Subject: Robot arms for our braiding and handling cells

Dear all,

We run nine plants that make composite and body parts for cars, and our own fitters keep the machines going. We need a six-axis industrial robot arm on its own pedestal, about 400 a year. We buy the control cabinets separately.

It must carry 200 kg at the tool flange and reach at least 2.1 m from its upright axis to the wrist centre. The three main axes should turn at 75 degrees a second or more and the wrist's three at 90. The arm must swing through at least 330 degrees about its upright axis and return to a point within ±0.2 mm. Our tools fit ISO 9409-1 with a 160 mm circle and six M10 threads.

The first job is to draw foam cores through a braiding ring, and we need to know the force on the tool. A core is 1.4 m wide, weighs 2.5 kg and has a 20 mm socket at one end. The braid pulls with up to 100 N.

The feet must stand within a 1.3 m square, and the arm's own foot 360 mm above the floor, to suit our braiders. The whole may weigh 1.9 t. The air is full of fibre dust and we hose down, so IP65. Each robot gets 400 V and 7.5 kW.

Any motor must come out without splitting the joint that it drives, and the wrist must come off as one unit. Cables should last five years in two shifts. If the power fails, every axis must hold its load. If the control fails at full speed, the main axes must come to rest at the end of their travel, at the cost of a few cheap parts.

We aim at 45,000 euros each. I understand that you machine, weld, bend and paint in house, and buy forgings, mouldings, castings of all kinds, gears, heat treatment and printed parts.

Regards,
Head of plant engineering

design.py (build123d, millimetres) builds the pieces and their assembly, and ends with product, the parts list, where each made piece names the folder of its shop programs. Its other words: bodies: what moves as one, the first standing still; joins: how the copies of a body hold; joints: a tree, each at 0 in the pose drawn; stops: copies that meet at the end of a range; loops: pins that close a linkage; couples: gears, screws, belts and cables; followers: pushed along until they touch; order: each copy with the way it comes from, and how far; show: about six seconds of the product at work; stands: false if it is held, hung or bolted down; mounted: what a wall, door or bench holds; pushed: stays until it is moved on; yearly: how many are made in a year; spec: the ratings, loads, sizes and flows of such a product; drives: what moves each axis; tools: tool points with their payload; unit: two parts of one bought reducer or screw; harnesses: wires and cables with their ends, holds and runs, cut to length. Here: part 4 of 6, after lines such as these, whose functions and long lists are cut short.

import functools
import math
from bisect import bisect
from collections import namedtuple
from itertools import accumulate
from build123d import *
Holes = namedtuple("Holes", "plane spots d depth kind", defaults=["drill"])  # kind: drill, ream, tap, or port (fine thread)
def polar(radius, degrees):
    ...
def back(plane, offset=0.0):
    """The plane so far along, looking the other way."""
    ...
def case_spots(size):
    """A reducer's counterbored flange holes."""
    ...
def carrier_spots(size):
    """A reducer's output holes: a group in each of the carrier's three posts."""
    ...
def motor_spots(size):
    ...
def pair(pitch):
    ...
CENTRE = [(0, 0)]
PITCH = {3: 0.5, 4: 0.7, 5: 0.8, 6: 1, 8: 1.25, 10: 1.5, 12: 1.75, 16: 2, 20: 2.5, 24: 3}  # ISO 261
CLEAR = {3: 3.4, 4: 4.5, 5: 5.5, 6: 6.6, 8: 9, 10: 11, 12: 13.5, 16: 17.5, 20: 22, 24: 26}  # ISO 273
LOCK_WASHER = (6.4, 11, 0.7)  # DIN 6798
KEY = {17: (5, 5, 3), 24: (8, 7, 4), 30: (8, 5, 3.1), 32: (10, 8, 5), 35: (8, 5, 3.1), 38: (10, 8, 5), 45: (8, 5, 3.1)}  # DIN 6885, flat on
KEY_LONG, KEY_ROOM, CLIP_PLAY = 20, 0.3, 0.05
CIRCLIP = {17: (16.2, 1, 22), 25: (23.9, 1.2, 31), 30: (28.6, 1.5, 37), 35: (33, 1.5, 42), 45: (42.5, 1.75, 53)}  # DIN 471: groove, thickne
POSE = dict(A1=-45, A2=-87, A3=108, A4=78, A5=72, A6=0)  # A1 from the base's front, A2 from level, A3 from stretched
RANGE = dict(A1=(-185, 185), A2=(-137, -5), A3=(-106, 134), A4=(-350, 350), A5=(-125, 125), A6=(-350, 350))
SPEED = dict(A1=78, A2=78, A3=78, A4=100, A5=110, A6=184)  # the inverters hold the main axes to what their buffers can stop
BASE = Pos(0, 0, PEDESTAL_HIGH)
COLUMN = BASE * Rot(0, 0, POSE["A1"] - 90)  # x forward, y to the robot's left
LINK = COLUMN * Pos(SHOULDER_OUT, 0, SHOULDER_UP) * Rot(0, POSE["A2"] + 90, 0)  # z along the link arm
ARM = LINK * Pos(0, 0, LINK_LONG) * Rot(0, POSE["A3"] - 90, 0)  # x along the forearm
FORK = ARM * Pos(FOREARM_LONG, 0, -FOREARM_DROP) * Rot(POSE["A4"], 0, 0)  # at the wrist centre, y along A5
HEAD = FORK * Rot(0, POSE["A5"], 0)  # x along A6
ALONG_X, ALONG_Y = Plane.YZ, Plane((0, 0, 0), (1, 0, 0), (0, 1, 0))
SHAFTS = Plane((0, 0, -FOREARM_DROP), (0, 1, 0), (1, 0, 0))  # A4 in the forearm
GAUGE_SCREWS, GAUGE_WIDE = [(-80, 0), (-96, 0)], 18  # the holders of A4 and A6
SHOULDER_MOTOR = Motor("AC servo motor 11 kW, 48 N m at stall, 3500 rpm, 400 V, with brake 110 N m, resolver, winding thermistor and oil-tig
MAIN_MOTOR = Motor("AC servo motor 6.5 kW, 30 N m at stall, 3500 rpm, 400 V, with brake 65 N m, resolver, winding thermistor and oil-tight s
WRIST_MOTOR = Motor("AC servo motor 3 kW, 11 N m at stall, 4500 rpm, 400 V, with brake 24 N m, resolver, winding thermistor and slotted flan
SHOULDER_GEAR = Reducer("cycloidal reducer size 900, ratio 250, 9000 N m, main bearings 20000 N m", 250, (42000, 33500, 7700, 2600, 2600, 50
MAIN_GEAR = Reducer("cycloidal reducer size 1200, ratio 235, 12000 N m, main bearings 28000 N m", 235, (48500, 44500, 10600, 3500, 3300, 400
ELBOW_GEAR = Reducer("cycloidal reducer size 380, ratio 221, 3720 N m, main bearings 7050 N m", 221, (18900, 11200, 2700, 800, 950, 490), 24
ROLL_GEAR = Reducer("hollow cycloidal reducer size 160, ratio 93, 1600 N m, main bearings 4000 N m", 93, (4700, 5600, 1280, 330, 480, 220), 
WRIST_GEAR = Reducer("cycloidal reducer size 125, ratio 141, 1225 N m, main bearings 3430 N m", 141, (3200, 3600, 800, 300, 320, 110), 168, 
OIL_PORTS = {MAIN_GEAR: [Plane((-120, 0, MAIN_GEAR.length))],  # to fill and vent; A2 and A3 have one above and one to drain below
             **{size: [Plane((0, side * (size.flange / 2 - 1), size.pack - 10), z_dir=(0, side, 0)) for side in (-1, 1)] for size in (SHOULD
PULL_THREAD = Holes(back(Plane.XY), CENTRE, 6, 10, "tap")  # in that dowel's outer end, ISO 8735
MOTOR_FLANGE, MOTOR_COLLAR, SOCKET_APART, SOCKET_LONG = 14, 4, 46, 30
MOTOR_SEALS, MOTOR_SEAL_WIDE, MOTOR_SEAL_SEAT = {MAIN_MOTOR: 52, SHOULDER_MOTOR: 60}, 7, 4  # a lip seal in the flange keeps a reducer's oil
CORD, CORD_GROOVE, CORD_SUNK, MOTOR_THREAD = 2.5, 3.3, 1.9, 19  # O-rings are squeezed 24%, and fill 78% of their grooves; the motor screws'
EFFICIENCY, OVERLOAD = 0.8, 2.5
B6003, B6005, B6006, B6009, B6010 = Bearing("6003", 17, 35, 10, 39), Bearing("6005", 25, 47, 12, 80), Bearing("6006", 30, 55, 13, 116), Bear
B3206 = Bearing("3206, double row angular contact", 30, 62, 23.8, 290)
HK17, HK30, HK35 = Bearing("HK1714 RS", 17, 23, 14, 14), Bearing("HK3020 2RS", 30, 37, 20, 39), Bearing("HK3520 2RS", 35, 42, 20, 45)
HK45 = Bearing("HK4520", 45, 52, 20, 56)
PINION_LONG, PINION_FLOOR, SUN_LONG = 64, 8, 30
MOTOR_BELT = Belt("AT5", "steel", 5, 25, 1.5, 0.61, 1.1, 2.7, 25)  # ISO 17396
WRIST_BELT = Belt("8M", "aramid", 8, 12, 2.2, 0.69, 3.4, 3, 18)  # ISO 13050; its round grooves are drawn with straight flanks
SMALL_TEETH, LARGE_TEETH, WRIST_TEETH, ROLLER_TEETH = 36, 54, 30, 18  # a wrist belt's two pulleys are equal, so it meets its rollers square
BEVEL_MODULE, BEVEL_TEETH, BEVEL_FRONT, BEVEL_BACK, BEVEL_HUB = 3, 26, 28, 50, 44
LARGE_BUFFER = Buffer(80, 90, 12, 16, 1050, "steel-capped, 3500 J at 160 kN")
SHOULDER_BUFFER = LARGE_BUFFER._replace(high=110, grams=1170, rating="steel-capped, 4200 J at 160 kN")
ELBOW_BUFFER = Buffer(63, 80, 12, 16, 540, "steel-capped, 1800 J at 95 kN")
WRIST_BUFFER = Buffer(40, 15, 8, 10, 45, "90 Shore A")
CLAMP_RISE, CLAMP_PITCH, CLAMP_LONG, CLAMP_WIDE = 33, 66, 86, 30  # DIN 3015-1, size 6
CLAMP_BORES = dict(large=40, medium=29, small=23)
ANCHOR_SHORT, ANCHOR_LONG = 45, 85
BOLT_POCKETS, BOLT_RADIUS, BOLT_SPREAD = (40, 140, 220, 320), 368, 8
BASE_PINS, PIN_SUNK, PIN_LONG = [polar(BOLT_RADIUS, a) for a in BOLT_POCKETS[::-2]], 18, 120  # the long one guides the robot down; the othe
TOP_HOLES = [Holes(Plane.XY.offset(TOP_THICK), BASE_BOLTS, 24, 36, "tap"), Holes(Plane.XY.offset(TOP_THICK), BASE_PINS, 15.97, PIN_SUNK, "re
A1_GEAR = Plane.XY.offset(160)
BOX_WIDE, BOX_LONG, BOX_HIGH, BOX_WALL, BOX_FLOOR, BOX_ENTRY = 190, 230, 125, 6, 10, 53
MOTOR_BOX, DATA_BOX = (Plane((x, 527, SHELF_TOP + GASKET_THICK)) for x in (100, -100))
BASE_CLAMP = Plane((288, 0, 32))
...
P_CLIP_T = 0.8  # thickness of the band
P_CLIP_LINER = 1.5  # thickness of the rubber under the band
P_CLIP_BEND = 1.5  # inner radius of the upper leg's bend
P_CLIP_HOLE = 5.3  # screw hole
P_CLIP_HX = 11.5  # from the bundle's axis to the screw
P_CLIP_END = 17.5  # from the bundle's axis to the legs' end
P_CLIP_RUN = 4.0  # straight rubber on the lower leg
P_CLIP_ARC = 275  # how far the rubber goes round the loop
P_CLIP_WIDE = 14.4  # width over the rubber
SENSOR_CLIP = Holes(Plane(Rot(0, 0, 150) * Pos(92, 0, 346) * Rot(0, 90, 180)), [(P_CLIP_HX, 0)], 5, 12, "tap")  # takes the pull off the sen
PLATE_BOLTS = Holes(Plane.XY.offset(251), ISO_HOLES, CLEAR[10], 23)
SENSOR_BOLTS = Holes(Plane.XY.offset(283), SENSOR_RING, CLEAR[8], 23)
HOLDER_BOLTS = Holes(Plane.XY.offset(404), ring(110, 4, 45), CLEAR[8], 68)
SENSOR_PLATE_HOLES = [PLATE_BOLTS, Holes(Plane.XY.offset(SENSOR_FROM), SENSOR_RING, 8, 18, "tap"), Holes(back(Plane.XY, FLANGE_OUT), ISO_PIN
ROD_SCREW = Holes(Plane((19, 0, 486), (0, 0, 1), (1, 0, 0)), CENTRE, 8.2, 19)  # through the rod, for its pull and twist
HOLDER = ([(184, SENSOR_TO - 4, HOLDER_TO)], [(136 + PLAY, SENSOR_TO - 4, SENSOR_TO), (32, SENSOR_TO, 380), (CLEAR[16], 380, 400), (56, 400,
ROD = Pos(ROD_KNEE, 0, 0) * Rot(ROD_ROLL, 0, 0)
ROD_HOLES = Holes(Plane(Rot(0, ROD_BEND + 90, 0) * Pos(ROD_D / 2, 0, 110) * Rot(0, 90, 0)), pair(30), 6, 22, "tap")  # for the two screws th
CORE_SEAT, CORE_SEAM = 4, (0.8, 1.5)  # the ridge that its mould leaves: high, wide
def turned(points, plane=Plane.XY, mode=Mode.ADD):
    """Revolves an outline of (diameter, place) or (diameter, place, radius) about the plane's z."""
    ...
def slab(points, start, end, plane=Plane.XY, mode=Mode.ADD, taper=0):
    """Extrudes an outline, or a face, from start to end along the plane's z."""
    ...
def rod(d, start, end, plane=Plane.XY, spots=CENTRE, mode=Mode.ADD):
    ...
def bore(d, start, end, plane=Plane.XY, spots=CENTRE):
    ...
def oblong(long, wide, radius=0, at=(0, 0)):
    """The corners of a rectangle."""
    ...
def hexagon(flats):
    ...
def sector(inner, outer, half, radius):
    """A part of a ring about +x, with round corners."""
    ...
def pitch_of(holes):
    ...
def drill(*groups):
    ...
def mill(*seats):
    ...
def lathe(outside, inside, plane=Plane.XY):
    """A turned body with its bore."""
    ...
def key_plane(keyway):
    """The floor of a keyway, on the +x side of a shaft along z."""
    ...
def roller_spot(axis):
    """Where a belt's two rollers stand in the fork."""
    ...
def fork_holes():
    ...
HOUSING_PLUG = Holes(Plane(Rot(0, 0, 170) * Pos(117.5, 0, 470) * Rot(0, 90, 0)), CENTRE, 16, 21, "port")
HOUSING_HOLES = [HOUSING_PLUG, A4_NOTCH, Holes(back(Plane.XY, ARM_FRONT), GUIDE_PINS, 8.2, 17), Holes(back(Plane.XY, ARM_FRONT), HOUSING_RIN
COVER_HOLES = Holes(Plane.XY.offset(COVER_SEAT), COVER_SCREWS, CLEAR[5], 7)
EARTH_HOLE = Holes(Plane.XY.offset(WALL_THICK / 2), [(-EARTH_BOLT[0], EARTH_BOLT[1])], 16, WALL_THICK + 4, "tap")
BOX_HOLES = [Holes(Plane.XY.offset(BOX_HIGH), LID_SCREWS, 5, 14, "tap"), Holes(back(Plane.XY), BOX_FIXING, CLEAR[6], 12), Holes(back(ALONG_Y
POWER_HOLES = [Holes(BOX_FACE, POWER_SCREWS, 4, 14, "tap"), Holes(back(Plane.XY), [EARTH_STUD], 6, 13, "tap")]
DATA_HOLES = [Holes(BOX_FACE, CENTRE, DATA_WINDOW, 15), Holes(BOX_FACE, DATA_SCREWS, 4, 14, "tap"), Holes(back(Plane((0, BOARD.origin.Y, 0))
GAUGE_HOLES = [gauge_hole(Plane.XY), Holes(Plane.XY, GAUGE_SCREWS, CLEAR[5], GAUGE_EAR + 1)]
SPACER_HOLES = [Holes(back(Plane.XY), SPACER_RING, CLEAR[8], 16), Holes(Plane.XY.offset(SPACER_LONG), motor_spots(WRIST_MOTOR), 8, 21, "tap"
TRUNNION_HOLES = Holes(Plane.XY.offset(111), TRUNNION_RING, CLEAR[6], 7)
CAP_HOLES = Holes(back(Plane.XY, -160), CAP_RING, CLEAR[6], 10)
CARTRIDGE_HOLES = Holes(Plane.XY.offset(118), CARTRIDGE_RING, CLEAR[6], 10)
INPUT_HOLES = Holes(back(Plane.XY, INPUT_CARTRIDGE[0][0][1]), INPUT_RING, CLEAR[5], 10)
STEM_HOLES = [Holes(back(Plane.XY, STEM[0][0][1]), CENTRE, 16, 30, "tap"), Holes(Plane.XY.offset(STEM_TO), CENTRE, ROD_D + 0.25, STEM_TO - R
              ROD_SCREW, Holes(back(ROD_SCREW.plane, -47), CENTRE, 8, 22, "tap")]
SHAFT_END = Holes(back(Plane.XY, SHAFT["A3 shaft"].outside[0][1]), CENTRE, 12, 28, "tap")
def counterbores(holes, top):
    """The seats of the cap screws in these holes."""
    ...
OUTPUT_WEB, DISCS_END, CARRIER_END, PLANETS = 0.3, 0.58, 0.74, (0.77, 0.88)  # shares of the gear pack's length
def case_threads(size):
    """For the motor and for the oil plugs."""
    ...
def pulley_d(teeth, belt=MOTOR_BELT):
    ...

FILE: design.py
def make_p_clip_band():
    r, b = P_CLIP_D / 2 + P_CLIP_LINER + P_CLIP_T / 2, P_CLIP_BEND + P_CLIP_T / 2  # to the middle of the band: the loop, the upper leg's bend
    zl, zu = r + P_CLIP_T / 2, 1.5 * P_CLIP_T + 0.2
    fall = math.asin((zl - zu - b) / (r + b))
    xb = (r + b) * math.cos(fall)
    deg = math.degrees(fall)
    with BuildPart() as band:
        with BuildLine(Plane.XZ) as path:
            Line((P_CLIP_END, P_CLIP_T / 2), (0, P_CLIP_T / 2))
            CenterArc((0, zl), r, -90, -270 - deg)
            CenterArc((xb, zu + b), b, 180 - deg, 90 + deg)
            Line((xb, zu), (P_CLIP_END, zu))
        with BuildSketch(Plane(origin=(P_CLIP_END, 0, P_CLIP_T / 2), x_dir=(0, 1, 0), z_dir=(-1, 0, 0))):
            Rectangle(P_CLIP_W, P_CLIP_T)
        sweep(path=path.line)
        with Locations((P_CLIP_HX, 0)):
            Cylinder(P_CLIP_HOLE / 2, 10, mode=Mode.SUBTRACT)
        fillet(band.edges().filter_by(Axis.Z).group_by(Axis.X)[-1], 0.4 * P_CLIP_W)  # the legs' rounded ends
    return band.part

def make_p_clip_liner():
    r = P_CLIP_D / 2 + P_CLIP_LINER  # the band's inside
    zl = r + P_CLIP_T
    with BuildPart() as liner:
        with BuildSketch(Plane.YZ) as channel:  # a channel that grips the band's edges
            with Locations((0, (P_CLIP_T + P_CLIP_LINER - 0.8) / 2)):
                Rectangle(P_CLIP_WIDE, P_CLIP_T + P_CLIP_LINER + 0.8)
            with Locations((0, P_CLIP_T / 2)):
                Rectangle(P_CLIP_W + 0.1, P_CLIP_T + 0.1, mode=Mode.SUBTRACT)
            with Locations((0, -0.5)):
                Rectangle(P_CLIP_W - 4, 1.2, mode=Mode.SUBTRACT)
        extrude(amount=P_CLIP_RUN)
        revolve(channel.sketch, axis=Axis((0, 0, zl), (0, 1, 0)), revolution_arc=P_CLIP_ARC)
        split(bisect_by=Plane.XY)  # the screw presses the lips flat on the face below
    return liner.part


def contact(axis, pin):
    """Where a core of a motor's cable ends behind the power socket."""
    x, y = MODULE_PINS.get(pin, (0, RAIL_AT))
    return x + (axis - 3.5) * MODULE_PITCH, y, -INSERT_DEEP if pin in MODULE_PINS else -RAIL_DEEP


def make_power_socket():
    long, wide, corner = POWER_WINDOW
    with BuildPart() as socket:
        slab(oblong(142, 44, 4), 0, 4)
        slab(oblong(long + 8, wide + 7, corner), 4, 28)
        slab(oblong(long, wide - 1, corner), 12, 28, mode=Mode.SUBTRACT)
        slab(oblong(long - 2, wide - 2, corner), -INSERT_DEEP, 0)
        slab(oblong(*EARTH_RAIL, at=(0, RAIL_AT)), -RAIL_DEEP, -INSERT_DEEP)
        for d, pins in ((4, "126"), (1.6, "45")):
            rod(d, 12, 24, spots=[contact(axis, pin)[:2] for axis in range(1, 7) for pin in pins])
        bore(CLEAR[4], 0, 4, spots=POWER_SCREWS)
    return socket.part


def make_data_socket():
    with BuildPart() as socket:
        slab(oblong(38, 38, 4), 0, 4)
        lathe([(DATA_WINDOW - 0.4, -16, 0), (23, 0, 24)], [(19, 10, 24)])
        bore(CLEAR[4], 0, 4, spots=DATA_SCREWS)
    return socket.part


def make_force_sensor():
    with BuildPart() as sensor:
        lathe(SENSOR_OUTLINE, [])
        for angle in SENSOR_RIBS:
            slab(sector(*SENSOR_RIB, 1), *SENSOR_OUTLINE[2][1:], Plane(Rot(0, 0, angle)))
        turned(oblong(4, 1.5, at=(SENSOR_OUTLINE[1][0], SENSOR_SEAM)), mode=Mode.SUBTRACT)
        lathe([(16, 88, 94), (12, 94, 104)], [(8, 97, 104)], SENSOR_SOCKET)
        mill(counterbores(SENSOR_BOLTS, SENSOR_TO))
        drill(SENSOR_BOLTS)
        bore(8, SENSOR_TO - 18, SENSOR_TO, spots=HOLDER_BOLTS.spots)
    return sensor.part


def make_standoff():
    with BuildPart() as standoff:
        slab(hexagon(5.5), 0, STANDOFF_HIGH)
        rod(3, -6, 0)
        bore(3, STANDOFF_HIGH - 7, STANDOFF_HIGH)
    return standoff.part


# ================================================================ the product
def copies(name, first, last=None):
    """Names of copies: 1 to first, or first to last."""
    return [f"{name}-{k}" for k in (range(1, first + 1) if last is None else range(first, last + 1))]


def where(frame, *point):
    return [round(v, 3) for v in (frame * Pos(*point)).position]


def way(frame, *direction):
    return [round(v, 5) for v in ((frame * Pos(*direction)).position - frame.position).normalized()]


def heads(frame, plane, spots, lift=0.0):
    """Where the heads of a ring of screws lie."""
    return [frame * plane.location * Pos(x, y, lift) for x, y in spots]


def thread(d, start, end, spots=CENTRE, male=False, pitch=None):
    return [{"male": male, "d": d, "pitch": pitch or PITCH[d], "from": [x, y, start], "to": [x, y, end]} for x, y in spots]


def tapped(*groups):
    return [{"male": False, "d": h.d, "pitch": pitch_of(h), "from": where(h.plane.location, *spot, 0), "to": where(h.plane.location, *spot, -h.depth)}
            for h in groups if h.kind in ("tap", "port") for spot in h.spots]


def made(folder, material, finish, *groups):
    return {"folder": folder, "material": material, "finish": finish, "threads": tapped(*groups)}


def bought(name, material, finish, grams, **more):
    return {"bought": name, "material": material, "finish": finish, "grams": round(grams, 1), **more}


def folder_of(name):
    return name.lower().replace(" ", "_")


ORANGE, BLACK, STEEL, DARK = "#e2570f paint", "#17181d paint", "bright steel", "blackened steel"
IRON, CAST_AL, BAR_AL, MILD, STRONG, ALLOY = "ductile iron", "aluminium A356", "aluminium 6061-T6", "mild steel S235", "structural steel S355", "alloy steel 42CrMo4"
GEARS = {"Main": (MAIN_GEAR, [COLUMN * A1_GEAR.location], [BASE * A1_GEAR.location]),  # size, cases, carriers
         "Shoulder": (SHOULDER_GEAR, [COLUMN * A2_GEAR.location], [LINK * A2_OUT.location]),
         "Elbow": (ELBOW_GEAR, [ARM * A3_GEAR.location], [LINK * A3_OUT.location]),
         "Roll": (ROLL_GEAR, [ARM * A4_GEAR.location], [FORK * back(ALONG_X, FORK_REAR).location]),
         "Wrist": (WRIST_GEAR, [HEAD * A5_GEAR.location, HEAD * A6_GEAR.location], [FORK * A5_GEAR.location, HEAD * A6_GEAR.location])}
MOTORS = {"Main": (MAIN_MOTOR, [COLUMN * A1_GEAR.offset(MAIN_GEAR.length).location, ARM * A3_MOTOR.location]),
          "Shoulder": (SHOULDER_MOTOR, [COLUMN * A2_GEAR.offset(SHOULDER_GEAR.length).location * Rot(0, 0, -90)]),
          "Wrist": (WRIST_MOTOR, [ARM * plane.location for plane in (A4_MOTOR, A5_MOTOR, A6_MOTOR)])}
AXIS_MOTORS = [("Main", 1), ("Shoulder", 1), ("Main", 2), ("Wrist", 1), ("Wrist", 2), ("Wrist", 3)]  # kind and copy, from A1 to A6
MOTOR_AT = [MOTORS[kind][1][k - 1] for kind, k in AXIS_MOTORS]
TOOL = HEAD * ALONG_X.location
GAUGES = [frame * plane.location for frame, plane in ((COLUMN, A1_GAUGE), (LINK, A2_GAUGE), (LINK, A3_GAUGE), (FORK, A4_GAUGE), (FORK, A5_GAUGE), (HEAD, A6_GAUGE))]
PIVOTS = [COLUMN * COLUMN_CLEVIS.location, LINK * LINK_CLEVIS.location]
BALANCER_SPAN = PIVOTS[1].position - PIVOTS[0].position
BALANCER = Plane(PIVOTS[0].position, BALANCER_SPAN, Plane(PIVOTS[0]).z_dir).location
BOXES = [BASE * MOTOR_BOX.location, BASE * DATA_BOX.location]
CLAMPS = [BASE * BASE_CLAMP.location, *(COLUMN * pad.location for pad in LOOP_CLAMPS), COLUMN * DECK_CLAMP.location, LINK * LINK_CLAMP.location, LINK * ELBOW_CLAMP.location, ARM * ARM_CLAMP.location, ARM * ARM_TIE.location]
EARTHS = [BOXES[0] * Pos(*EARTH_STUD, BOX_FLOOR) * Rot(0, 0, 90), *(frame * holes.plane.location for frame, holes in ((COLUMN, COLUMN_EARTH), (LINK, LINK_EARTH), (ARM, ARM_EARTH)))]


def case_heads(kind, k=0):
    size, cases, _ = GEARS[kind]
    return heads(cases[k], back(Plane.XY, size.flange_to - size.grip), case_spots(size))


def seated(frame, holes):
    return heads(frame, holes.plane, holes.spots)


SCREWS = {  # ISO 4762, class 12.9: thread, length, places; pinion screws, drum screws, the buffers' studs and all set screws go in with locking compound
    "A1 output screw": (16, 60, heads(BASE, BASE_SEATS["bottom"][0].plane, carrier_spots(MAIN_GEAR))),
    "A1 case screw": (12, 60, case_heads("Main")),
    "Dog screw": (16, 110, seated(COLUMN * DOG.location, DOG_HOLES)),
    "Tray screw": (6, 16, heads(BASE, TRAY, TRAY_SCREWS, TRAY_THICK)),
    "Hatch screw": (6, 12, heads(COLUMN, HATCH, HATCH_SCREWS, HATCH_THICK)),
    "A2 case screw": (12, 60, case_heads("Shoulder")),
    "A2 output screw": (16, 60, seated(LINK, A2_CARRIER)),
    "Balancer screw": (6, 20, [at for frame in PIVOTS for at in seated(frame, PIVOT_HOLES)]),
    "A3 case screw": (12, 60, case_heads("Elbow")),
    "A3 output screw": (12, 50, seated(LINK, A3_CARRIER)),
    "A4 case screw": (8, 25, case_heads("Roll")),
    "A4 output screw": (12, 80, heads(GEARS["Roll"][2][0], Plane.XY, carrier_spots(ROLL_GEAR), CARRIER_END * ROLL_GEAR.pack)),
    "A5 case screw": (8, 30, case_heads("Wrist")),
    "A5 output screw": (8, 45, heads(FORK, A5_CARRIER.plane, A5_CARRIER.spots, PRESSURE_RING[2])),
    "A6 case screw": (8, 30, case_heads("Wrist", 1)),
    "A6 output screw": (8, 30, seated(TOOL, FLANGE_SCREWS)),
    "Main motor screw": (12, 30, [at for motor, (kind, _) in zip(MOTOR_AT[:3], AXIS_MOTORS) for at in heads(motor, Plane.XY, motor_spots(MOTORS[kind][0]), MOTOR_FLANGE)]),
    "Wrist motor screw": (8, 30, [at for motor in MOTORS["Wrist"][1] for at in heads(motor, Plane.XY, motor_spots(WRIST_MOTOR), MOTOR_FLANGE)]),
    "Pinion screw": (12, 30, [at for motor in MOTOR_AT[:2] for at in heads(motor, back(Plane.XY, -MOTOR_COLLAR - PINION_LONG), CENTRE)] + heads(ARM * ALONG_Y.location, SHAFT_END.plane, CENTRE, PINION_FLOOR)),
    "Housing screw": (8, 30, heads(ARM, SHAFTS, HOUSING_RING, HOUSING_OUTLINE[3][1])),
    "Motor plate screw": (8, 35, heads(ARM, PLATE, PLATE_SCREWS, PLATE_THICK)),
    "Spacer screw": (8, 30, heads(ARM, PLATE, SPACER_RING, PLATE_THICK + SPACER[0][1][2])),
    "Trunnion screw": (6, 16, seated(FORK * ALONG_Y.location, TRUNNION_HOLES)),
    "Gear cap screw": (6, 20, seated(FORK * ALONG_Y.location, CAP_HOLES)),
    "Cartridge screw": (6, 20, seated(TOOL, CARTRIDGE_HOLES)),
    "Input screw": (5, 20, seated(FORK * ALONG_X.location, INPUT_HOLES)),
    "Gauge screw": (5, 20, [at for gauge in GAUGES[3::2] for at in heads(gauge, Plane.XY, GAUGE_SCREWS)]),
    "Cover screw": (5, 16, seated(FORK * ALONG_Y.location, COVER_HOLES)),
    "Clamp screw": (6, 75, [at for clamp in CLAMPS for at in heads(clamp, Plane.XY, pair(CLAMP_PITCH), 2 * CLAMP_RISE)]),
    "Box screw": (6, 20, [at for box in BOXES for at in heads(box, Plane.XY, BOX_FIXING, BOX_FLOOR)]),
    "Lid screw": (5, 16, [at for box in BOXES for at in heads(box, Plane.XY, LID_SCREWS, BOX_HIGH + LID_THICK)]),
    "Socket screw": (4, 12, [at for box, spots in zip(BOXES, (POWER_SCREWS, DATA_SCREWS)) for at in heads(box, BOX_FACE, spots, 4)]),
    "Earth screw": (6, 10, [at * Pos(0, 0, LOCK_WASHER[2] + 1) for at in EARTHS]),
    "Board screw": (3, 6, heads(BOXES[1], BOARD, BOARD_HOLES, BOARD_THICK)),
    "Tool screw": (10, 35, seated(TOOL, PLATE_BOLTS)),
    "Sensor screw": (8, 35, seated(TOOL, SENSOR_BOLTS)),
    "Holder screw": (8, 80, seated(TOOL, HOLDER_BOLTS)),
    "Stem screw": (16, 45, heads(TOOL, back(Plane.XY, HOLDER[1][1][2]), CENTRE)),
    "Rod screw": (8, 45, seated(TOOL, ROD_SCREW)),
    "Clip screw": (5, 10, heads(TOOL, SENSOR_CLIP.plane, SENSOR_CLIP.spots, 2 * P_CLIP_T + 0.2)),
    "Core screw": (6, 16, heads(HEAD * ROD, ROD_HOLES.plane, ROD_HOLES.spots, CORE_SEAT)),
}


def screws(name):
    return copies(name, len(SCREWS[name][2]))


def reducer_pieces(kind, finish):
    size = GEARS[kind][0]
    output = [] if size is ROLL_GEAR else thread(size.carrier_ring.thread, 0, 2.2 * size.carrier_ring.thread, carrier_spots(size))
    parts = [("case", finish, tapped(*case_threads(size))), ("carrier", DARK, output), ("disc", STEEL, []), ("crank", STEEL, []), ("main bearing", STEEL, []), ("pinion", STEEL, [])]
    return {**{f"{kind} reducer {part}": bought(size.name, "steel", look, grams, threads=threads) for (part, look, threads), grams in zip(parts, size.grams)},
            f"{kind} reducer seal": bought(size.name, "rubber FKM", "black rubber", size.bore / 5),
            **{f"{kind} {side} O-ring": {"bought": f"ORING {d}x{CORD}", "material": "rubber FKM"} for side, d in (("output", size.output_seal), ("case", size.case_seal)) if d}}


def motor_pieces(kind):
    size = MOTORS[kind][0]
    parts = [("housing", "aluminium", BLACK), ("stator", "electrical steel", "copper"), ("rotor", "steel", STEEL), ("brake", "steel", DARK), ("resolver", "steel", "zinc steel"), ("bearing", "steel", STEEL)]
    pieces = {f"{kind} motor {part}": bought(size.name, material, look, grams) for (part, material, look), grams in zip(parts, size.grams)}
    pieces[f"{kind} motor rotor"]["threads"] = thread(size.thread, -size.shaft_long, 28 - size.shaft_long)
    if size in MOTOR_SEALS:
        pieces[f"{kind} motor seal"] = bought(size.name, "rubber FKM", "black rubber", MOTOR_SEALS[size] / 4)
    return pieces


def case_side(kind, k=1):
    return [f"{kind} reducer case-{k}", f"{kind} reducer seal-{k}", *copies(f"{kind} reducer main bearing", 2 * k - 1, 2 * k), *[f"{kind} case O-ring-{k}"] * bool(GEARS[kind][0].case_seal)]


def output_side(kind, k=1):
    return [f"{kind} reducer carrier-{k}", *copies(f"{kind} reducer disc", 2 * k - 1, 2 * k), *copies(f"{kind} reducer crank", 3 * k - 2, 3 * k), f"{kind} output O-ring-{k}"]


def reducer(kind, k=1):
    return f"@{kind} reducer {k}"


def motor_fixed(kind, k):
    return [f"{kind} motor {part}-{k}" for part in ("housing", "stator", "brake", "resolver")] + copies(f"{kind} motor bearing", 2 * k - 1, 2 * k) + [f"{kind} motor seal-{k}"] * (MOTORS[kind][0] in MOTOR_SEALS)


def motor(kind, k):
    return motor_fixed(kind, k) + [f"{kind} motor rotor-{k}"]


def bearing(name, k):
    return [f"Bearing {name} inner-{k}", f"Bearing {name} outer-{k}"]


def earth(k):
    return [f"Earth lock washer-{k}", f"Earth screw-{k}"]


def pivot(k):
    """What a clevis holds: the balancer's pin, its screws and a bearing's inner ring."""
    return [f"Balancer pin-{k}", *copies("Balancer screw", 2 * k - 1, 2 * k), f"Balancer bearing-{k}"]


def clamp(k):
    """The k-th conduit clamp from the base, with its screws."""
    name = f"Large clamp-{k}" if k < 4 else f"Conduit clamp-{k - 3}" if k < 8 else "Small clamp-1"
    return [name, *copies("Clamp screw", 2 * k - 1, 2 * k)]


LINE = ARM * KEYED.location
SHAFT_AT = {**{name: LINE for name in SHAFT}, "A5 cross shaft": FORK * CROSS.location, "A6 cross shaft": HEAD * CROSS.location * Rot(0, 0, -5 * 360 / BEVEL_TEETH), "A6 bevel shaft": TOOL, "A3 shaft": ARM * ALONG_Y.location}
KEY_NAMES = {17: "Small key", 30: "Flat key", 32: "Large key", 35: "Flat key", 45: "Flat key"}
FITTINGS = [*((KEY_NAMES[keyway.d], name, SHAFT_AT[name] * key_plane(keyway).location) for name, size in SHAFT.items() for keyway in size.keyways),  # piece, its shaft, place
            *((f"Circlip {d}", name, SHAFT_AT[name] * Pos(0, 0, at)) for name, size in SHAFT.items() for d, at in size.circlips)]


def fittings(shaft, kind=""):
    """A shaft's keys and circlips, each as its copy's name and its place."""
    pieces = [piece for piece, _, _ in FITTINGS]
    return [(f"{piece}-{pieces[:k].count(piece)}", at) for k, (piece, on, at) in enumerate(FITTINGS, 1) if on == shaft and kind in piece]


def shafts(*names):
    return [copy for name in names for copy, _ in ((f"{name}-1", None), *fittings(name))]


TENSIONER = f"flanged toothed tensioning roller {WRIST_BELT.name}, {ROLLER_TEETH} teeth, on sealed bearings, with eccentric hub, bore {AXLE_D}"
GAS_CYLINDER = (f"hydropneumatic pulling balancer cylinder {BALANCER_BORE} / {BALANCER_ROD}, stroke {BALANCER_STROKE}, 200 bar, with two 1 l nitrogen accumulators at 65 bar, filled to 72 bar (18 kN, and 27 kN 240 further out), "
                f"gauge, bursting disc and a sealed spherical roller bearing {B22207.name} in each eye")
PIECES = {
    "Foot plate": made("foot_plate", MILD, BLACK),
    "Front wall": made("front_wall", MILD, BLACK),
    "Side wall": made("side_wall", MILD, BLACK, EARTH_HOLE),
    "Top plate": made("top_plate", MILD, BLACK, *TOP_HOLES),
    "Base": made("base", IRON, ORANGE, *BASE_HOLES),
    "Drum": made("drum", "ABS", "#17181d plastic"),
    "Stop ring": made("stop_ring", STRONG, BLACK),
    "Stop shoe": made("stop_shoe", STRONG, BLACK, SHOE_HOLE),
    "Stop dog": made("stop_dog", ALLOY, DARK),
    "Gauge post": made("gauge_post", "steel C45", DARK),
    "Gauge holder": made("gauge_holder", STRONG, ORANGE, *GAUGE_HOLES),
    "Column": made("column", IRON, ORANGE, *COLUMN_HOLES),
    "Link arm": made("link_arm", IRON, ORANGE, A2_PLUG, A3_PLUG, *LINK_HOLES),
    "Forearm": made("forearm", CAST_AL, ORANGE, *ARM_HOLES),
    "Motor plate": made("motor_plate", BAR_AL, ORANGE, *PLATE_HOLES),
    "Motor spacer": made("motor_spacer", BAR_AL, ORANGE, *SPACER_HOLES),
    "Wrist housing": made("wrist_housing", CAST_AL, ORANGE, *HOUSING_HOLES),
    "Wrist fork": made("wrist_fork", CAST_AL, ORANGE, *fork_holes()),
    "Belt cover": made("belt_cover", CAST_AL, ORANGE),
    "Cover gasket": made("cover_gasket", "rubber NBR", "black rubber"),
    "Wrist head": made("wrist_head", CAST_AL, ORANGE, *HEAD_HOLES),
    "Trunnion": made("trunnion", "steel C45", DARK),
    "Gear cap": made("gear_cap", BAR_AL, ORANGE),
    "Bearing cartridge": made("bearing_cartridge", BAR_AL, "aluminium"),
    "Input cartridge": made("input_cartridge", BAR_AL, "aluminium"),
    "Pressure ring": made("pressure_ring", STRONG, DARK),
    "Tool flange": made("tool_flange", ALLOY, DARK, *FLANGE_HOLES),
    "Sensor plate": made("sensor_plate", BAR_AL, "aluminium", *SENSOR_PLATE_HOLES),
    "Core holder": made("core_holder", BAR_AL, "#6f757d anodised aluminium", SENSOR_CLIP),
    "Stem": made("stem", BAR_AL, "aluminium", *STEM_HOLES),
    "Core rod": made("core_rod", ALLOY, "zinc steel", ROD_HOLES),
    **{name: made(folder_of(name), ALLOY, STEEL, *[SHAFT_END] * (name == "A3 shaft")) for name in SHAFT},
    **{f"{axis} sleeve": made(folder_of(f"{axis} sleeve"), ALLOY, DARK) for axis in SPLINES},
    "Motor box": made("motor_box", CAST_AL, BLACK, *BOX_HOLES, *POWER_HOLES),
    "Data box": made("data_box", CAST_AL, BLACK, *BOX_HOLES, *DATA_HOLES),

    "Box lid": made("box_lid", "aluminium 5052-H32", BLACK),
    "Box gasket": made("box_gasket", "foam", "black rubber"),
    "Box pad": made("box_pad", "rubber NBR", "black rubber"),
    "Resolver board": made("resolver_board", "FR4", "green"),
    "Stop cap": made("stop_cap", STRONG, BLACK, SHOE_HOLE),
    "Cable tray": made("cable_tray", "stainless steel 304", "stainless steel"),
    "Hatch": made("hatch", "steel DC01", ORANGE),
    "Balancer pin": made("balancer_pin", ALLOY, DARK),
    **{f"Balancer {part}": bought(GAS_CYLINDER, "steel", look, grams) for part, look, grams in (("barrel", BLACK, 18000), ("rod", "chrome", 3700), ("bearing", STEEL, 0.3 * B22207.grams))},
    **reducer_pieces("Main", BLACK), **reducer_pieces("Shoulder", BLACK), **reducer_pieces("Elbow", BLACK), **reducer_pieces("Roll", ORANGE), **reducer_pieces("Wrist", ORANGE),
    **motor_pieces("Main"), **motor_pieces("Shoulder"), **motor_pieces("Wrist"),
    **{f"Bearing {size.name[:4]} {side}": bought(f"sealed ball bearing {size.name}, {size.bore} x {size.d} x {size.wide}", "bearing steel 100Cr6", STEEL, share * size.grams)
       for size in (B6003, B6005, B6006, B6009, B6010, B3206) for side, share in (("inner", 0.3), ("outer", 0.7))},
    **{f"Needle bearing {size.bore}": bought(f"sealed drawn cup needle bearing {size.name}, {size.bore} x {size.d} x {size.wide}", "bearing steel 100Cr6", STEEL, size.grams) for size in (HK17, HK30, HK35)},
    "Needle bearing 45": bought(f"drawn cup needle bearing {HK45.name}, {HK45.bore} x {HK45.d} x {HK45.wide}", "bearing steel 100Cr6", STEEL, HK45.grams),
    **{f"Circlip {d}": bought(f"shaft circlip DIN 471 {d} x {thick}", "spring steel", DARK, d * d / 290, flexible=True) for d, (_, thick, _) in CIRCLIP.items()},
    **{name: bought(f"parallel key DIN 6885 A {KEY[d][0]} x {KEY[d][1]} x {KEY_LONG}", "steel C45", STEEL, 0.145 * KEY[d][0] * KEY[d][1]) for d, name in KEY_NAMES.items()},
    "Shaft seal": bought("rotary shaft seal 45 x 62 x 8, FKM", "rubber FKM", "black rubber", 24),
    "Gear cap O-ring": {"bought": f"ORING {WRIST_GEAR.centre}x{CORD}", "material": "rubber FKM"},
    "Input O-ring": {"bought": f"ORING {INPUT_PILOT - 4}x{CORD}", "material": "rubber FKM"},
    "Elbow coupling": bought("rigid clamp coupling 32 / 32 with keyway", "steel", DARK, 760),
    "Wrist coupling": bought("rigid clamp coupling 24 / 17", "steel", DARK, 640),
    "Mitre gear": bought("spiral bevel gear 1:1, one of a matched pair, module 3, 26 teeth, hardened and ground, bore 30 with keyway", "case-hardening steel 16MnCr5", STEEL, 380),
    **{name: bought(f"flanged timing pulley {size.belt.name}, {size.teeth} teeth, {size.belt.wide} mm belt, finish-bored {min(size.bore)[0]} with keyway", "aluminium 7075-T6", "aluminium", grams, threads=tapped(HUB_SCREW) * (name == "Motor pulley"))
       for (name, size), grams in zip(PULLEY.items(), (210, 320, 400, 175, 225, 195, 175))},
    **{name: bought(f"timing belt {belt.name}, {belt.pitch} mm pitch, polyurethane on {belt.cords} cords, {belt.wide} wide, {long} long", "TPU", "black rubber", grams)
       for name, belt, long, grams in (("Motor belt", MOTOR_BELT, 525, 44.5), ("A5 belt", WRIST_BELT, 1064, 60), ("A6 belt", WRIST_BELT, 920, 52))},
    "Roller hub": bought(TENSIONER, "steel", STEEL, 100, threads=tapped(Holes(ROLLER_SCREW, CENTRE, 5, 9, "tap"))),
    "Guide roller": bought(TENSIONER, "steel", STEEL, 120),
    "Roller axle": bought(f"hardened and ground shaft {AXLE_D} s6 x {AXLE_LONG}", "hardened shaft steel", STEEL, 104),
    **{name: bought(f"polyurethane stop buffer {size.d} x {size.high}, {size.rating}, stud M{size.thread}", "polyurethane", "black rubber", size.grams, threads=thread(size.thread, 0, -size.stud, male=True))
       for name, size in (("Large buffer", SHOULDER_BUFFER), ("Elbow buffer", ELBOW_BUFFER), ("Wrist buffer", WRIST_BUFFER))},
    "Trailing buffer": bought(f"polyurethane stop buffer {LARGE_BUFFER.d} x {LARGE_BUFFER.high}, {LARGE_BUFFER.rating}, stud M{LARGE_BUFFER.thread} at each end", "polyurethane", "black rubber", LARGE_BUFFER.grams + 15,
                              threads=[stud for end, tip in ((0, -LARGE_BUFFER.stud), (LARGE_BUFFER.high, LARGE_BUFFER.high + LARGE_BUFFER.stud)) for stud in thread(LARGE_BUFFER.thread, end, tip, male=True)]),
    "Zeroing cartridge": bought("gauge cartridge M8 with sprung feeler and cap", "steel", "zinc steel", 22, threads=thread(8, 0, -8, male=True)),
    "Oil plug": bought("taper screw plug DIN906 M16x1.5, steel, hexagon socket 8", "steel", DARK, 12.3, threads=thread(16, 0, -10, male=True, pitch=1.5)),
    **{name: bought(f"push-in rubber blanking plug for a hole of {d}", "rubber NBR", "black rubber", grams) for name, d, grams in (("Port cap", PORT_D, 45), ("Window cap", BELT_WINDOW, 19))},
    **{name: bought(f"split clamp DIN 3015-1 size 6, for {CLAMP_BORES[size]} mm", "PP", "black plastic", 95) for name, size in (("Large clamp", "large"), ("Conduit clamp", "medium"), ("Small clamp", "small"))},
    **{name: bought(f"split EMC multi-hole cable grommet {ENTRY_D} x {GROMMET_LONG} for {len(holes)} cables, IP65, with a conductive layer for their screens", "rubber", "black rubber", (ENTRY_D ** 2 - sum(d * d for d, _ in holes)) / 19)
       for name, holes in GROMMETS.items()},
    "Power socket": bought("heavy-duty modular panel socket size 24 B, a module for each motor (three contacts of 40 A to 10 mm2, two of 10 A to 2.5 mm2), with earth terminals and an earth rail to 10 mm2 on its frame, 690 V", "aluminium", "grey paint", 430),
    "Data socket": bought("M23 flange socket, 6 contacts", "brass", "nickel", 60),
    "Standoff": bought("male-female hexagon standoff M3 x 10 + 6, brass", "brass", "brass", 2, threads=thread(3, 0, -6, male=True) + thread(3, STANDOFF_HIGH, STANDOFF_HIGH - 7)),
    "Force sensor": bought("six-axis force and torque sensor, 2500 N, 400 N m", "aluminium", "aluminium", 4600, threads=thread(8, SENSOR_TO, SENSOR_TO - 18, HOLDER_BOLTS.spots)),
    "P-clip band": bought("P-clip 6 mm, band 12 wide, rubber-lined steel, M5", "zinc steel", "zinc steel", 4.4),
    "P-clip liner": bought("P-clip 6 mm, band 12 wide, rubber-lined steel, M5", "rubber", "black rubber", 0.7, flexible=True),
    "Braiding core": bought("workpiece: rigid core of a rollover spoiler", "rigid polyurethane", "#c4ab99 plastic", 2400, prop=True),
    "Core tip": bought("workpiece: the core's taped lead-in tip", "rigid polyurethane", "#14172e plastic", 140, prop=True),
    "Short anchor": bought("chemical anchor stud M20, as it stands out of the floor", "steel", DARK, 110, threads=thread(20, 0, ANCHOR_SHORT, male=True)),
    "Long anchor": bought("long chemical anchor stud M20, as it stands out of the floor", "steel", DARK, 210, threads=thread(20, 0, ANCHOR_LONG, male=True)),  # both go on 170 into the concrete
    "Anchor washer": {"bought": "ISO7089 M20"},
    "Anchor nut": {"bought": "ISO4032 M20", "finish": DARK},
    "Earth bolt": {"bought": "ISO4017 M16x16", "finish": DARK},
    "Base bolt": {"bought": "ISO4017 M24x65", "finish": "zinc steel"},
    "Base washer": {"bought": "ISO7089 M24"},
    "Base pin": {"bought": f"ISO2338 16x{PIN_LONG}"},
    "Diamond pin": bought("diamond locating pin 16 x 35, hardened", "steel", STEEL, 42),
    "Earth lock washer": bought("serrated lock washer DIN 6798 A 6.4", "spring steel", "zinc steel", 0.4),
    "Flange pin": {"bought": "ISO2338 10x24"},
    "Carrier pin": bought("hardened pull dowel ISO 8735 A 10 m6 x 32, with inside thread M6", "steel", STEEL, 17, threads=tapped(PULL_THREAD)),
    "Plate pin": {"bought": "ISO2338 8x30"},
    "Guide pin": {"bought": "ISO2338 8x50"},
    "Drum sleeve": bought("flanged compression limiter for M6, 8 x 5.4, collar 16", "steel", DARK, 2.1),
    "Drum screw": {"bought": "ISO7380 M6x16", "finish": DARK},
    "Pulley set screw": {"bought": "ISO4026 M5x8"},
    "Hub set screw": {"bought": "ISO4026 M5x8"},
    "Stem set screw": {"bought": "ISO4026 M8x16"},
    "Blanking screw": {"bought": "ISO4026 M12x12", "finish": "zinc steel"},
    **{name: {"bought": f"ISO4762 M{d}x{long}", "finish": DARK} for name, (d, long, _) in SCREWS.items()},
}

BODIES = {
    "base": ["Base-1"],
    "A1 stop": ["Stop ring-1", "Stop shoe-1", "Trailing buffer-1", "Stop cap-1"],
    "column": ["Column-1", "Stop dog-1", *case_side("Main"), *case_side("Shoulder"), *motor_fixed("Main", 1), *motor_fixed("Shoulder", 1), *screws("A1 case screw"), *screws("A2 case screw"), *screws("Dog screw"),
               *copies("Main motor screw", 8), *clamp(2), *clamp(3), *clamp(4), *earth(2), *copies("Large buffer", 2), "Hatch-1", *screws("Hatch screw"), "Zeroing cartridge-1", *copies("Oil plug", 7, 9), *pivot(1)],
    "link arm": ["Link arm-1", *output_side("Shoulder"), *output_side("Elbow"), *screws("A2 output screw"), *screws("A3 output screw"), *clamp(5), *clamp(6), *earth(3), *copies("Elbow buffer", 2),
                 *copies("Oil plug", 2, 3), *copies("Zeroing cartridge", 2, 3), *pivot(2)],
    "balancer barrel": ["Balancer barrel-1"],
    "balancer rod": ["Balancer rod-1"],
    "forearm": ["Forearm-1", "Motor plate-1", "Motor spacer-1", "Wrist housing-1", "Port cap-1", *copies("Window cap", 2), *copies("Plate pin", 2), *copies("Guide pin", 2), *case_side("Elbow"), *case_side("Roll"),
                *motor_fixed("Main", 2), *(name for k in (1, 2, 3) for name in motor_fixed("Wrist", k)), *copies("Main motor screw", 9, 12),
                *(name for kind in ("A3 case screw", "A4 case screw", "Wrist motor screw", "Housing screw", "Motor plate screw", "Spacer screw") for name in screws(kind)),
                *copies("Bearing 6009 outer", 3), "Bearing 6006 outer-1", "Needle bearing 45-1", *copies("Shaft seal", 2), *copies("Motor belt", 2), *clamp(7), *clamp(8), *earth(4), "Oil plug-6", *copies("Oil plug", 10, 11)],
    "fork": ["Wrist fork-1", "Belt cover-1", "Cover gasket-1", "Trunnion-1", "Gear cap-1", "Pressure ring-1", "Carrier pin-1", "Input cartridge-1", "Input O-ring-1", "A5 belt-1", "A6 belt-1",
             *output_side("Roll"), *output_side("Wrist", 1), *(name for kind in ("A4 output screw", "A5 output screw", "Trunnion screw", "Gear cap screw", "Input screw", "Cover screw") for name in screws(kind)),
             "Bearing 3206 outer-3", "Bearing 6003 outer-1", "Bearing 6010 inner-1", "Needle bearing 35-1", *copies("Roller axle", 2), *copies("Roller hub", 4), *copies("Hub set screw", 4), "Gear cap O-ring-1",
             *copies("Wrist buffer", 2), "Gauge holder-1", *copies("Gauge screw", 2), *copies("Zeroing cartridge", 4, 5)],
    "head": ["Wrist head-1", "Bearing cartridge-1", *case_side("Wrist", 1), *case_side("Wrist", 2), *screws("A5 case screw"), *screws("A6 case screw"), *screws("Cartridge screw"),
             "Bearing 6010 outer-1", *copies("Bearing 3206 outer", 2), "Oil plug-4", "Gauge holder-2", *copies("Gauge screw", 3, 4), "Zeroing cartridge-6"],
    "flange": ["Tool flange-1", *output_side("Wrist", 2), "Oil plug-5", "Blanking screw-1", "Flange pin-1", "Sensor plate-1", "Force sensor-1", "Core holder-1", "Stem-1", "Core rod-1", "Braiding core-1", "Core tip-1",
               "Stem set screw-1", "P-clip band-1", "P-clip liner-1", *(name for kind in ("A6 output screw", "Tool screw", "Sensor screw", "Holder screw", "Stem screw", "Rod screw", "Clip screw", "Core screw") for name in screws(kind))],
    "A1 rotor": ["Main motor rotor-1", "Main reducer pinion-1", "Pinion screw-1"],
    "A2 rotor": ["Shoulder motor rotor-1", "Shoulder reducer pinion-1", "Pinion screw-2"],
    "A3 rotor": ["Main motor rotor-2", "Elbow coupling-1", *shafts("A3 shaft"), "Elbow reducer pinion-1", "Pinion screw-3"],
    **{f"A{k + 3} rotor": [f"Wrist motor rotor-{k}", f"Motor pulley-{k}", f"Pulley set screw-{k}"] for k in (1, 2)},
    "A4 shafts": [*shafts("A4 shaft", "A4 input"), "A4 sleeve-1", "A4 shaft pulley-1", "Roll reducer pinion-1", *copies("Bearing 6009 inner", 3), *copies("Needle bearing 30", 2)],
    "A5 shafts": [*shafts("A5 shaft", "A5 input"), "A5 sleeve-1", "A5 shaft pulley-1", "A5 input pulley-1", "Bearing 6006 inner-1", "Bearing 3206 inner-3", "Bearing 6005 inner-1", *copies("Needle bearing 17", 2)],
    "A6 rotor": ["Wrist motor rotor-3", "Wrist coupling-1", *shafts("A6 shaft", "A6 input"), "A6 sleeve-1", "A6 input pulley-1", "Bearing 6005 outer-1"],
    "A5 cross": [*shafts("A5 cross shaft"), "A5 cross pulley-1", "Wrist reducer pinion-1", "Bearing 6003 inner-1"],
    "A6 cross": [*shafts("A6 cross shaft"), "A6 cross pulley-1", "Mitre gear-1", "Bearing 3206 inner-1", "Needle bearing 17-3"],
    "A6 bevel": [*shafts("A6 bevel shaft"), "Mitre gear-2", "Wrist reducer pinion-2", "Bearing 3206 inner-2"],
    **{f"roller {k}": [f"Guide roller-{k}"] for k in (1, 2, 3, 4)},
}

X, Y, Z = (1, 0, 0), (0, 1, 0), (0, 0, 1)
ROLLERS = [FORK * Pos(*roller_spot(axis)) * Rot(0, 0, 45) * Rot(turn, 0, 0) * Pos(0, 0, (pulley_d(WRIST_TEETH, WRIST_BELT) + WRIST_BELT.back) / 2) for axis in BELT_X for turn in (180, 0)]
BELT_RATIO = LARGE_TEETH / SMALL_TEETH


def hinge(name, on, moves, frame, axis):
    travel = {"range": [end - POSE[name] for end in RANGE[name]]} if name in RANGE else {}
    return {"name": name, "type": "hinge", "on": on, "moves": moves, "at": where(frame, 0, 0, 0), "axis": way(frame, *axis), **travel}


def drive(joint, kind, k, ratio, limit, **more):
    """An axis: the motor's torque through the gearing, and no more than the reducer bears."""
    rated = MOTORS[kind][0].torque * ratio * EFFICIENCY
    return {"joint": joint, "by": [f"{kind} motor stator-{k}", f"{kind} motor rotor-{k}"], "rated": round(min(rated, limit)), "peak": round(OVERLOAD * min(rated, limit)), "speed": SPEED[joint], "brake": True, **more}


def put(names, frame=None, direction=Z, travel=100, **more):
    """A step of the order: the copies come from that direction of the frame."""
    return {"put": [names] if isinstance(names, str) else names, **({"from": way(frame, *direction), "travel": travel} if frame else {}), **more}


def led(names, frame, *moves):
    """A step along several straight moves, from the copy's place outward."""
    return put(names, path=[[round(v * math.hypot(*move), 3) for v in way(frame, *move)] for move in moves])


def drive_in(name, first=1, last=None, travel=None):
    """A step for screws that lie side by side."""
    _, long, places = SCREWS[name]
    return put(copies(name, first, last or len(places)), places[first - 1], Z, travel or long + 2)


def feed_in(name, out):
    """Steps for a ring of screws in a neck: each comes from the side, and goes in the last so many millimetres."""
    places = SCREWS[name][2]
    middle = sum((at.position for at in places), Vector()) / len(places)
    return [put(f"{name}-{k}", path=[[out * v for v in way(at, *Z)], [round(v, 3) for v in at.position - middle]]) for k, at in enumerate(places, 1)]


def group(name, *steps):
    return {"group": name, "steps": list(steps)}


def reducer_group(kind, k):
    """A reducer as sold, with its O-rings greased into their grooves."""
    size, cases, _ = GEARS[kind]
    rings = [put(f"{kind} output O-ring-{k}", cases[k - 1], NZ, 10)] + [put(f"{kind} case O-ring-{k}", cases[k - 1], Z, 60)] * bool(size.case_seal)
    return group(reducer(kind, k)[1:], put([name for name in case_side(kind, k) + output_side(kind, k) if "reducer" in name]), *rings)


def earth_steps(k):
    return [put(name, EARTHS[k - 1], Z, 20) for name in earth(k)]


def clamp_steps(k):
    return [put(clamp(k)[0], CLAMPS[k - 1], Z, 70), drive_in("Clamp screw", 2 * k - 1, 2 * k)]


NX, NY, NZ = (-1, 0, 0), (0, -1, 0), (0, 0, -1)
MOTOR_PULLEYS = [ARM * back(motor, A5_FACE - A5_BELT_X).location for motor in (A4_MOTOR, A5_MOTOR)]
SET_SCREWS = [at * HUB_SCREW.plane.offset(-2).location for at in MOTOR_PULLEYS]
BUFFERS = {"Trailing buffer": [BASE * TRAIL.location * SHOE.offset(SHOE_THICK).location], "Large buffer": [COLUMN * plane.location for plane in A2_BUFFERS],
           "Elbow buffer": [LINK * plane.location for plane in A3_BUFFERS], "Wrist buffer": [FORK * plane.location for plane in A5_BUFFERS]}
PLUGS = [*(frame * holes.plane.location * Pos(*holes.spots[0]) for frame, holes in ((BASE, BASE_PLUG), (LINK, A2_PLUG), (LINK, A3_PLUG), (HEAD, HEAD_PLUG), (TOOL, FLANGE_PLUG), (ARM * SHAFTS.location, HOUSING_PLUG))),
         *(cases[0] * port.location for size, cases, _ in GEARS.values() for port in OIL_PORTS.get(size, []))]


def key_in(shaft, k=1):
    return put(*fittings(shaft, "key")[k - 1], Z, 10)


def clip_on(shaft, k, direction):
    """The k-th circlip along a shaft, from one of its ends."""
    return put(*fittings(shaft, "Circlip")[k - 1], direction)


def buffer_in(name, k):
    return put(f"{name}-{k}", BUFFERS[name][k - 1], Z, 20)


def plug_in(k):
    return put(f"Oil plug-{k}", PLUGS[k - 1], Z, 20)


ORDER = [
    *(reducer_group(kind, k) for kind, (_, cases, _) in GEARS.items() for k in range(1, len(cases) + 1)),
    group("pedestal", put("Top plate-1"), put(copies("Side wall", 4), BASE, NZ), put(copies("Front wall", 2), BASE, NZ, 340), put(copies("Foot plate", 4), BASE, NZ), put("Earth bolt-1", BASE, X, 40)),
    put("@pedestal"), put(copies("Short anchor", 8) + copies("Long anchor", 8), BASE), put(copies("Anchor washer", 16), BASE), put(copies("Anchor nut", 16), BASE),
    # A1
    group("trailing stop", put("Stop ring-1"), put("Stop shoe-1", BASE * TRAIL.location, X, 20), buffer_in("Trailing buffer", 1), put("Stop cap-1", BASE * TRAIL.location, Y, 20)),
    group("column", put("Column-1"), put(reducer("Main"), COLUMN, NZ), drive_in("A1 case screw"), plug_in(7), put("Stop dog-1", COLUMN, NZ), drive_in("Dog screw"), *(step for k in (2, 3, 4) for step in clamp_steps(k))),
    group("base", put("Base-1"), plug_in(1), *clamp_steps(1), put("Gauge post-1", BASE), put("@trailing stop", BASE), put("Cable tray-1", BASE), drive_in("Tray screw"),
          put("@column", BASE, Z, 200), drive_in("A1 output screw")),
    put(["Base pin-1", "Diamond pin-1"], BASE), put("@base", BASE, Z, PIN_LONG),
    *(led(copies(name, 2 * k - 1, 2 * k), BASE, (0, 0, 70), (*polar(150, angle), 0)) for k, angle in enumerate(BOLT_POCKETS, 1) for name in ("Base washer", "Base bolt")),
    put([f"{name}-1" for name in GROMMETS], BASE, Y), put(copies("Box pad", 2), BASE, Y, 250), put(["Motor box-1", "Data box-1"], BASE, Y), drive_in("Box screw"), put(["Power socket-1", "Data socket-1"], BASE, Y), drive_in("Socket screw"),
    *earth_steps(1), put(copies("Standoff", 6), BASE, Z, 130), put("Resolver board-1", BASE, Z, 130), drive_in("Board screw"),
    group("A1 motor", put(motor("Main", 1)), put("Main reducer pinion-1", BASE, NZ), drive_in("Pinion screw", 1, 1)), put("@A1 motor", BASE, Z, 150), drive_in("Main motor screw", 1, 4),
    # A2
    buffer_in("Large buffer", 1), buffer_in("Large buffer", 2), put(reducer("Shoulder"), COLUMN, NY), drive_in("A2 case screw"), plug_in(8), plug_in(9),
    group("link arm", put("Link arm-1"), put(copies("Oil plug", 2, 3), LINK, NY), buffer_in("Elbow buffer", 1), buffer_in("Elbow buffer", 2)),
    put("@link arm", LINK, NY, 150), drive_in("A2 output screw"),
    group("A2 motor", put(motor("Shoulder", 1)), put("Shoulder reducer pinion-1", COLUMN, NY), drive_in("Pinion screw", 2, 2)), put("@A2 motor", COLUMN, Y, 330), drive_in("Main motor screw", 5, 8),
    # the balancer goes in with its oil let off, and is filled once both pins are screwed fast
    put(["Balancer barrel-1", "Balancer rod-1", *copies("Balancer bearing", 2)], BALANCER, Y, 120), put(copies("Balancer pin", 2), BALANCER), drive_in("Balancer screw"),
    # A3
    group("elbow gear", put(reducer("Elbow")), put("Needle bearing 45-1", ARM, Y, 40), put("Shaft seal-1", ARM, Y, 20)),
    group("forearm", put("Forearm-1"), put("@elbow gear", ARM, NY), drive_in("A3 case screw"), plug_in(10), plug_in(11), put("Port cap-1", ARM, Y, 30),
          put(copies("Plate pin", 2), ARM, NX, 20), put(copies("Guide pin", 2), ARM, X, 20)),
    put("@forearm", ARM, Y, 150), drive_in("A3 output screw"),
    group("A3 motor", put("A3 shaft-1"), key_in("A3 shaft", 1), key_in("A3 shaft", 2), put("Elbow reducer pinion-1", ARM, NY), drive_in("Pinion screw", 3, 3), put("Elbow coupling-1", ARM, Y), put(motor("Main", 2), ARM, Y)),
    put("@A3 motor", ARM, Y, 380), drive_in("Main motor screw", 9, 12),
    # the three shafts and their motors; the rear bearing is pressed by its inner ring, with the shaft backed at its other end
    group("A4 shaft", put("A4 shaft-1"), put("Needle bearing 30-1", ARM, X), put(bearing(6009, 2), ARM, X), clip_on("A4 shaft", 2, Z)), put("@A4 shaft", ARM, X, 480),
    put(bearing(6009, 1), ARM, NX), led(*fittings("A4 shaft", "key")[0], (0, 0, 10), (-100, 0, 0)), put("A4 shaft pulley-1", ARM, NX), clip_on("A4 shaft", 1, NZ), put("Motor belt-1", in_place="threaded"),
    group("A5 shaft", put("A5 shaft-1"), put("Needle bearing 17-1", ARM, X)), put("@A5 shaft", ARM, X, 550),
    clip_on("A5 shaft", 2, NZ), key_in("A5 shaft"), put("A5 shaft pulley-1", ARM, NX), put("Motor belt-2", ARM, NX),
    put("Motor plate-1", ARM, NX), drive_in("Motor plate screw"), put(bearing(6006, 1), ARM, NX), clip_on("A5 shaft", 1, NZ), put("Motor spacer-1", ARM, NX), drive_in("Spacer screw", travel=100),
    *(step for k in (1, 2) for step in (group(f"A{k + 3} motor", put(motor("Wrist", k)), put(f"Motor pulley-{k}", ARM, X), put(f"Pulley set screw-{k}", SET_SCREWS[k - 1], Z, 20)), put(f"@A{k + 3} motor", ARM, NX))),
    group("A6 motor", put(motor("Wrist", 3)), put("Wrist coupling-1", ARM, X), put("A6 shaft-1", ARM, X)), put("@A6 motor", ARM, NX, 620), drive_in("Wrist motor screw"), put(copies("Window cap", 2), ARM, NY, 15),
    *(put(f"{axis} sleeve-1", ARM, X, 60) for axis in ("A6", "A5", "A4")),
    # the wrist, on a bench; it comes off as a unit, and its belts are changed through the cover alone
    group("head", put("Wrist head-1"), put(bearing(3206, 1), HEAD, NY, 220), put(reducer("Wrist", 1), HEAD, NY), drive_in("A5 case screw")),
    group("trunnion", put("Trunnion-1"), put("Needle bearing 35-1", FORK, Y), put(bearing(6010, 1), FORK, NY)),
    group("A6 cross", put("A6 cross shaft-1"), put("Needle bearing 17-3", FORK, Y), clip_on("A6 cross shaft", 2, Z), key_in("A6 cross shaft", 2)),
    group("A5 cross", put("A5 cross shaft-1"), clip_on("A5 cross shaft", 3, NZ), key_in("A5 cross shaft"), put("Wrist reducer pinion-1", FORK, NY), clip_on("A5 cross shaft", 2, NZ), clip_on("A5 cross shaft", 1, NZ),
          put(bearing(6003, 1), FORK, NY)),
    group("A6 bevel", put("Bearing cartridge-1"), put(bearing(3206, 2), HEAD, NX), put("A6 bevel shaft-1", HEAD, X), key_in("A6 bevel shaft"), put("Mitre gear-2", HEAD, NX), clip_on("A6 bevel shaft", 1, NZ),
          key_in("A6 bevel shaft", 2), put("Wrist reducer pinion-2", HEAD, X), clip_on("A6 bevel shaft", 2, Z)),
    group("input cartridge", put("Input cartridge-1"), put("Input O-ring-1", FORK, X, 30), put(bearing(3206, 3), FORK, X)),
    group("A6 input", put("A6 input-1"), clip_on("A6 input", 1, Z), key_in("A6 input")),
    group("inputs", put("A5 input-1"), put("Needle bearing 17-2", FORK, NX), clip_on("A5 input", 1, Z), put("@input cartridge", FORK, X), key_in("A5 input"), put("A5 input pulley-1", FORK, X), clip_on("A5 input", 2, Z),
          put(bearing(6005, 1), FORK, X), clip_on("A5 input", 3, Z), put("@A6 input", FORK, X, 480), put("A6 input pulley-1", FORK, X), clip_on("A6 input", 2, Z)),
    group("A4 input", put("A4 input-1"), put("Needle bearing 30-2", FORK, NX), clip_on("A4 input", 2, NZ), put(bearing(6009, 3), FORK, NX), clip_on("A4 input", 1, NZ)),
    group("wrist housing", put("Wrist housing-1"), put("Shaft seal-2", FORK, X, 260), put("@A4 input", FORK, NX, 300), clip_on("A4 input", 3, Z), key_in("A4 input"), put("Roll reducer pinion-1", FORK, X), clip_on("A4 input", 4, Z)),
    group("wrist", put("Wrist fork-1"), buffer_in("Wrist buffer", 1), buffer_in("Wrist buffer", 2), put("@head", FORK, X, 220), put("@trunnion", FORK, Y), drive_in("Trunnion screw"), put("@A6 cross", FORK, Y, 140),
          led(fittings("A6 cross shaft", "key")[0][0], HEAD, (7.48, 0, -2.84), (0, -39, 0), (200, 0, 0)), led("Mitre gear-1", HEAD, (0, -39, 0), (230, 0, 0)), led(fittings("A6 cross shaft", "Circlip")[0][0], HEAD, (0, -27, 0), (220, 0, 0)),
          put("@A5 cross", FORK, NY, 350), put("Gear cap O-ring-1", FORK, NY, 40), put("Gear cap-1", FORK, NY), drive_in("Gear cap screw"), put("Carrier pin-1", FORK, NY), put("Pressure ring-1", FORK, NY), drive_in("A5 output screw"),
          put("@A6 bevel", HEAD, X, 160), drive_in("Cartridge screw"), put(reducer("Wrist", 2), HEAD, X), drive_in("A6 case screw"), put("Tool flange-1", HEAD, X), drive_in("A6 output screw"),
          put("@inputs", FORK, NX, 200), drive_in("Input screw", travel=100), put("A6 belt-1", in_place="threaded"), put("A6 cross pulley-1", FORK, Y), clip_on("A6 cross shaft", 3, Z),
          put("A5 belt-1", in_place="threaded"), clip_on("A5 cross shaft", 4, Z), key_in("A5 cross shaft", 2), put("A5 cross pulley-1", FORK, Y), clip_on("A5 cross shaft", 5, Z),
          *(put([f"Roller hub-{k}", f"Guide roller-{k}"], FORK, Y, 70) for k in (3, 4, 1, 2)), put(copies("Roller axle", 2), FORK, Z, 175), put(copies("Hub set screw", 4), ROLLERS[0], X, 12),
          put("Cover gasket-1", FORK, Y), put("Belt cover-1", FORK, Y), drive_in("Cover screw"),
          put(reducer("Roll"), FORK, NX, 340), drive_in("A4 output screw"), put("@wrist housing", FORK, NX, 310), *feed_in("A4 case screw", 39.5)),
    put("@wrist", ARM, X), *feed_in("Housing screw", 31),
    # fittings, harness, lids and tool
    plug_in(4), plug_in(5), plug_in(6), *(step for k, at in enumerate(GAUGES[3::2], 1) for step in (put(f"Gauge holder-{k}", at, Z, 20), drive_in("Gauge screw", 2 * k - 1, 2 * k))),
    *(put(f"Zeroing cartridge-{k}", at, Z, 20) for k, at in enumerate(GAUGES, 1) if k != 2), led("Zeroing cartridge-2", GAUGES[1], (0, 0, 20), (60, 0, 0)),
    *(step for k in (2, 3, 4) for step in earth_steps(k)), *(step for k in (5, 6, 7, 8) for step in clamp_steps(k)), put("Hatch-1", COLUMN * HATCH.location), drive_in("Hatch screw"),
    put("Drum-1", BASE, X, 420), put("Drum-2", BASE, NX, 420), *(put(f"Drum {part}-{k}", BASE * plane.location, Z, 20) for k, plane in enumerate(DRUM_SCREWS, 1) for part in ("sleeve", "screw")),
    put(copies("Box gasket", 2), BASE, Z, 30), put(copies("Box lid", 2), BASE, Z, 30), drive_in("Lid screw"),
    put("Blanking screw-1", TOOL * RIM_THREAD.plane.location, Z, 20), put("Flange pin-1", HEAD, X), put("Sensor plate-1", HEAD, X), drive_in("Tool screw"), put("Force sensor-1", HEAD, X), drive_in("Sensor screw"),
    group("holder", put("Core holder-1"), put("Stem-1", HEAD, X), drive_in("Stem screw")), put("@holder", HEAD, X), drive_in("Holder screw"), put(["P-clip band-1", "P-clip liner-1"], TOOL * SENSOR_CLIP.plane.location, Z, 20), drive_in("Clip screw"),
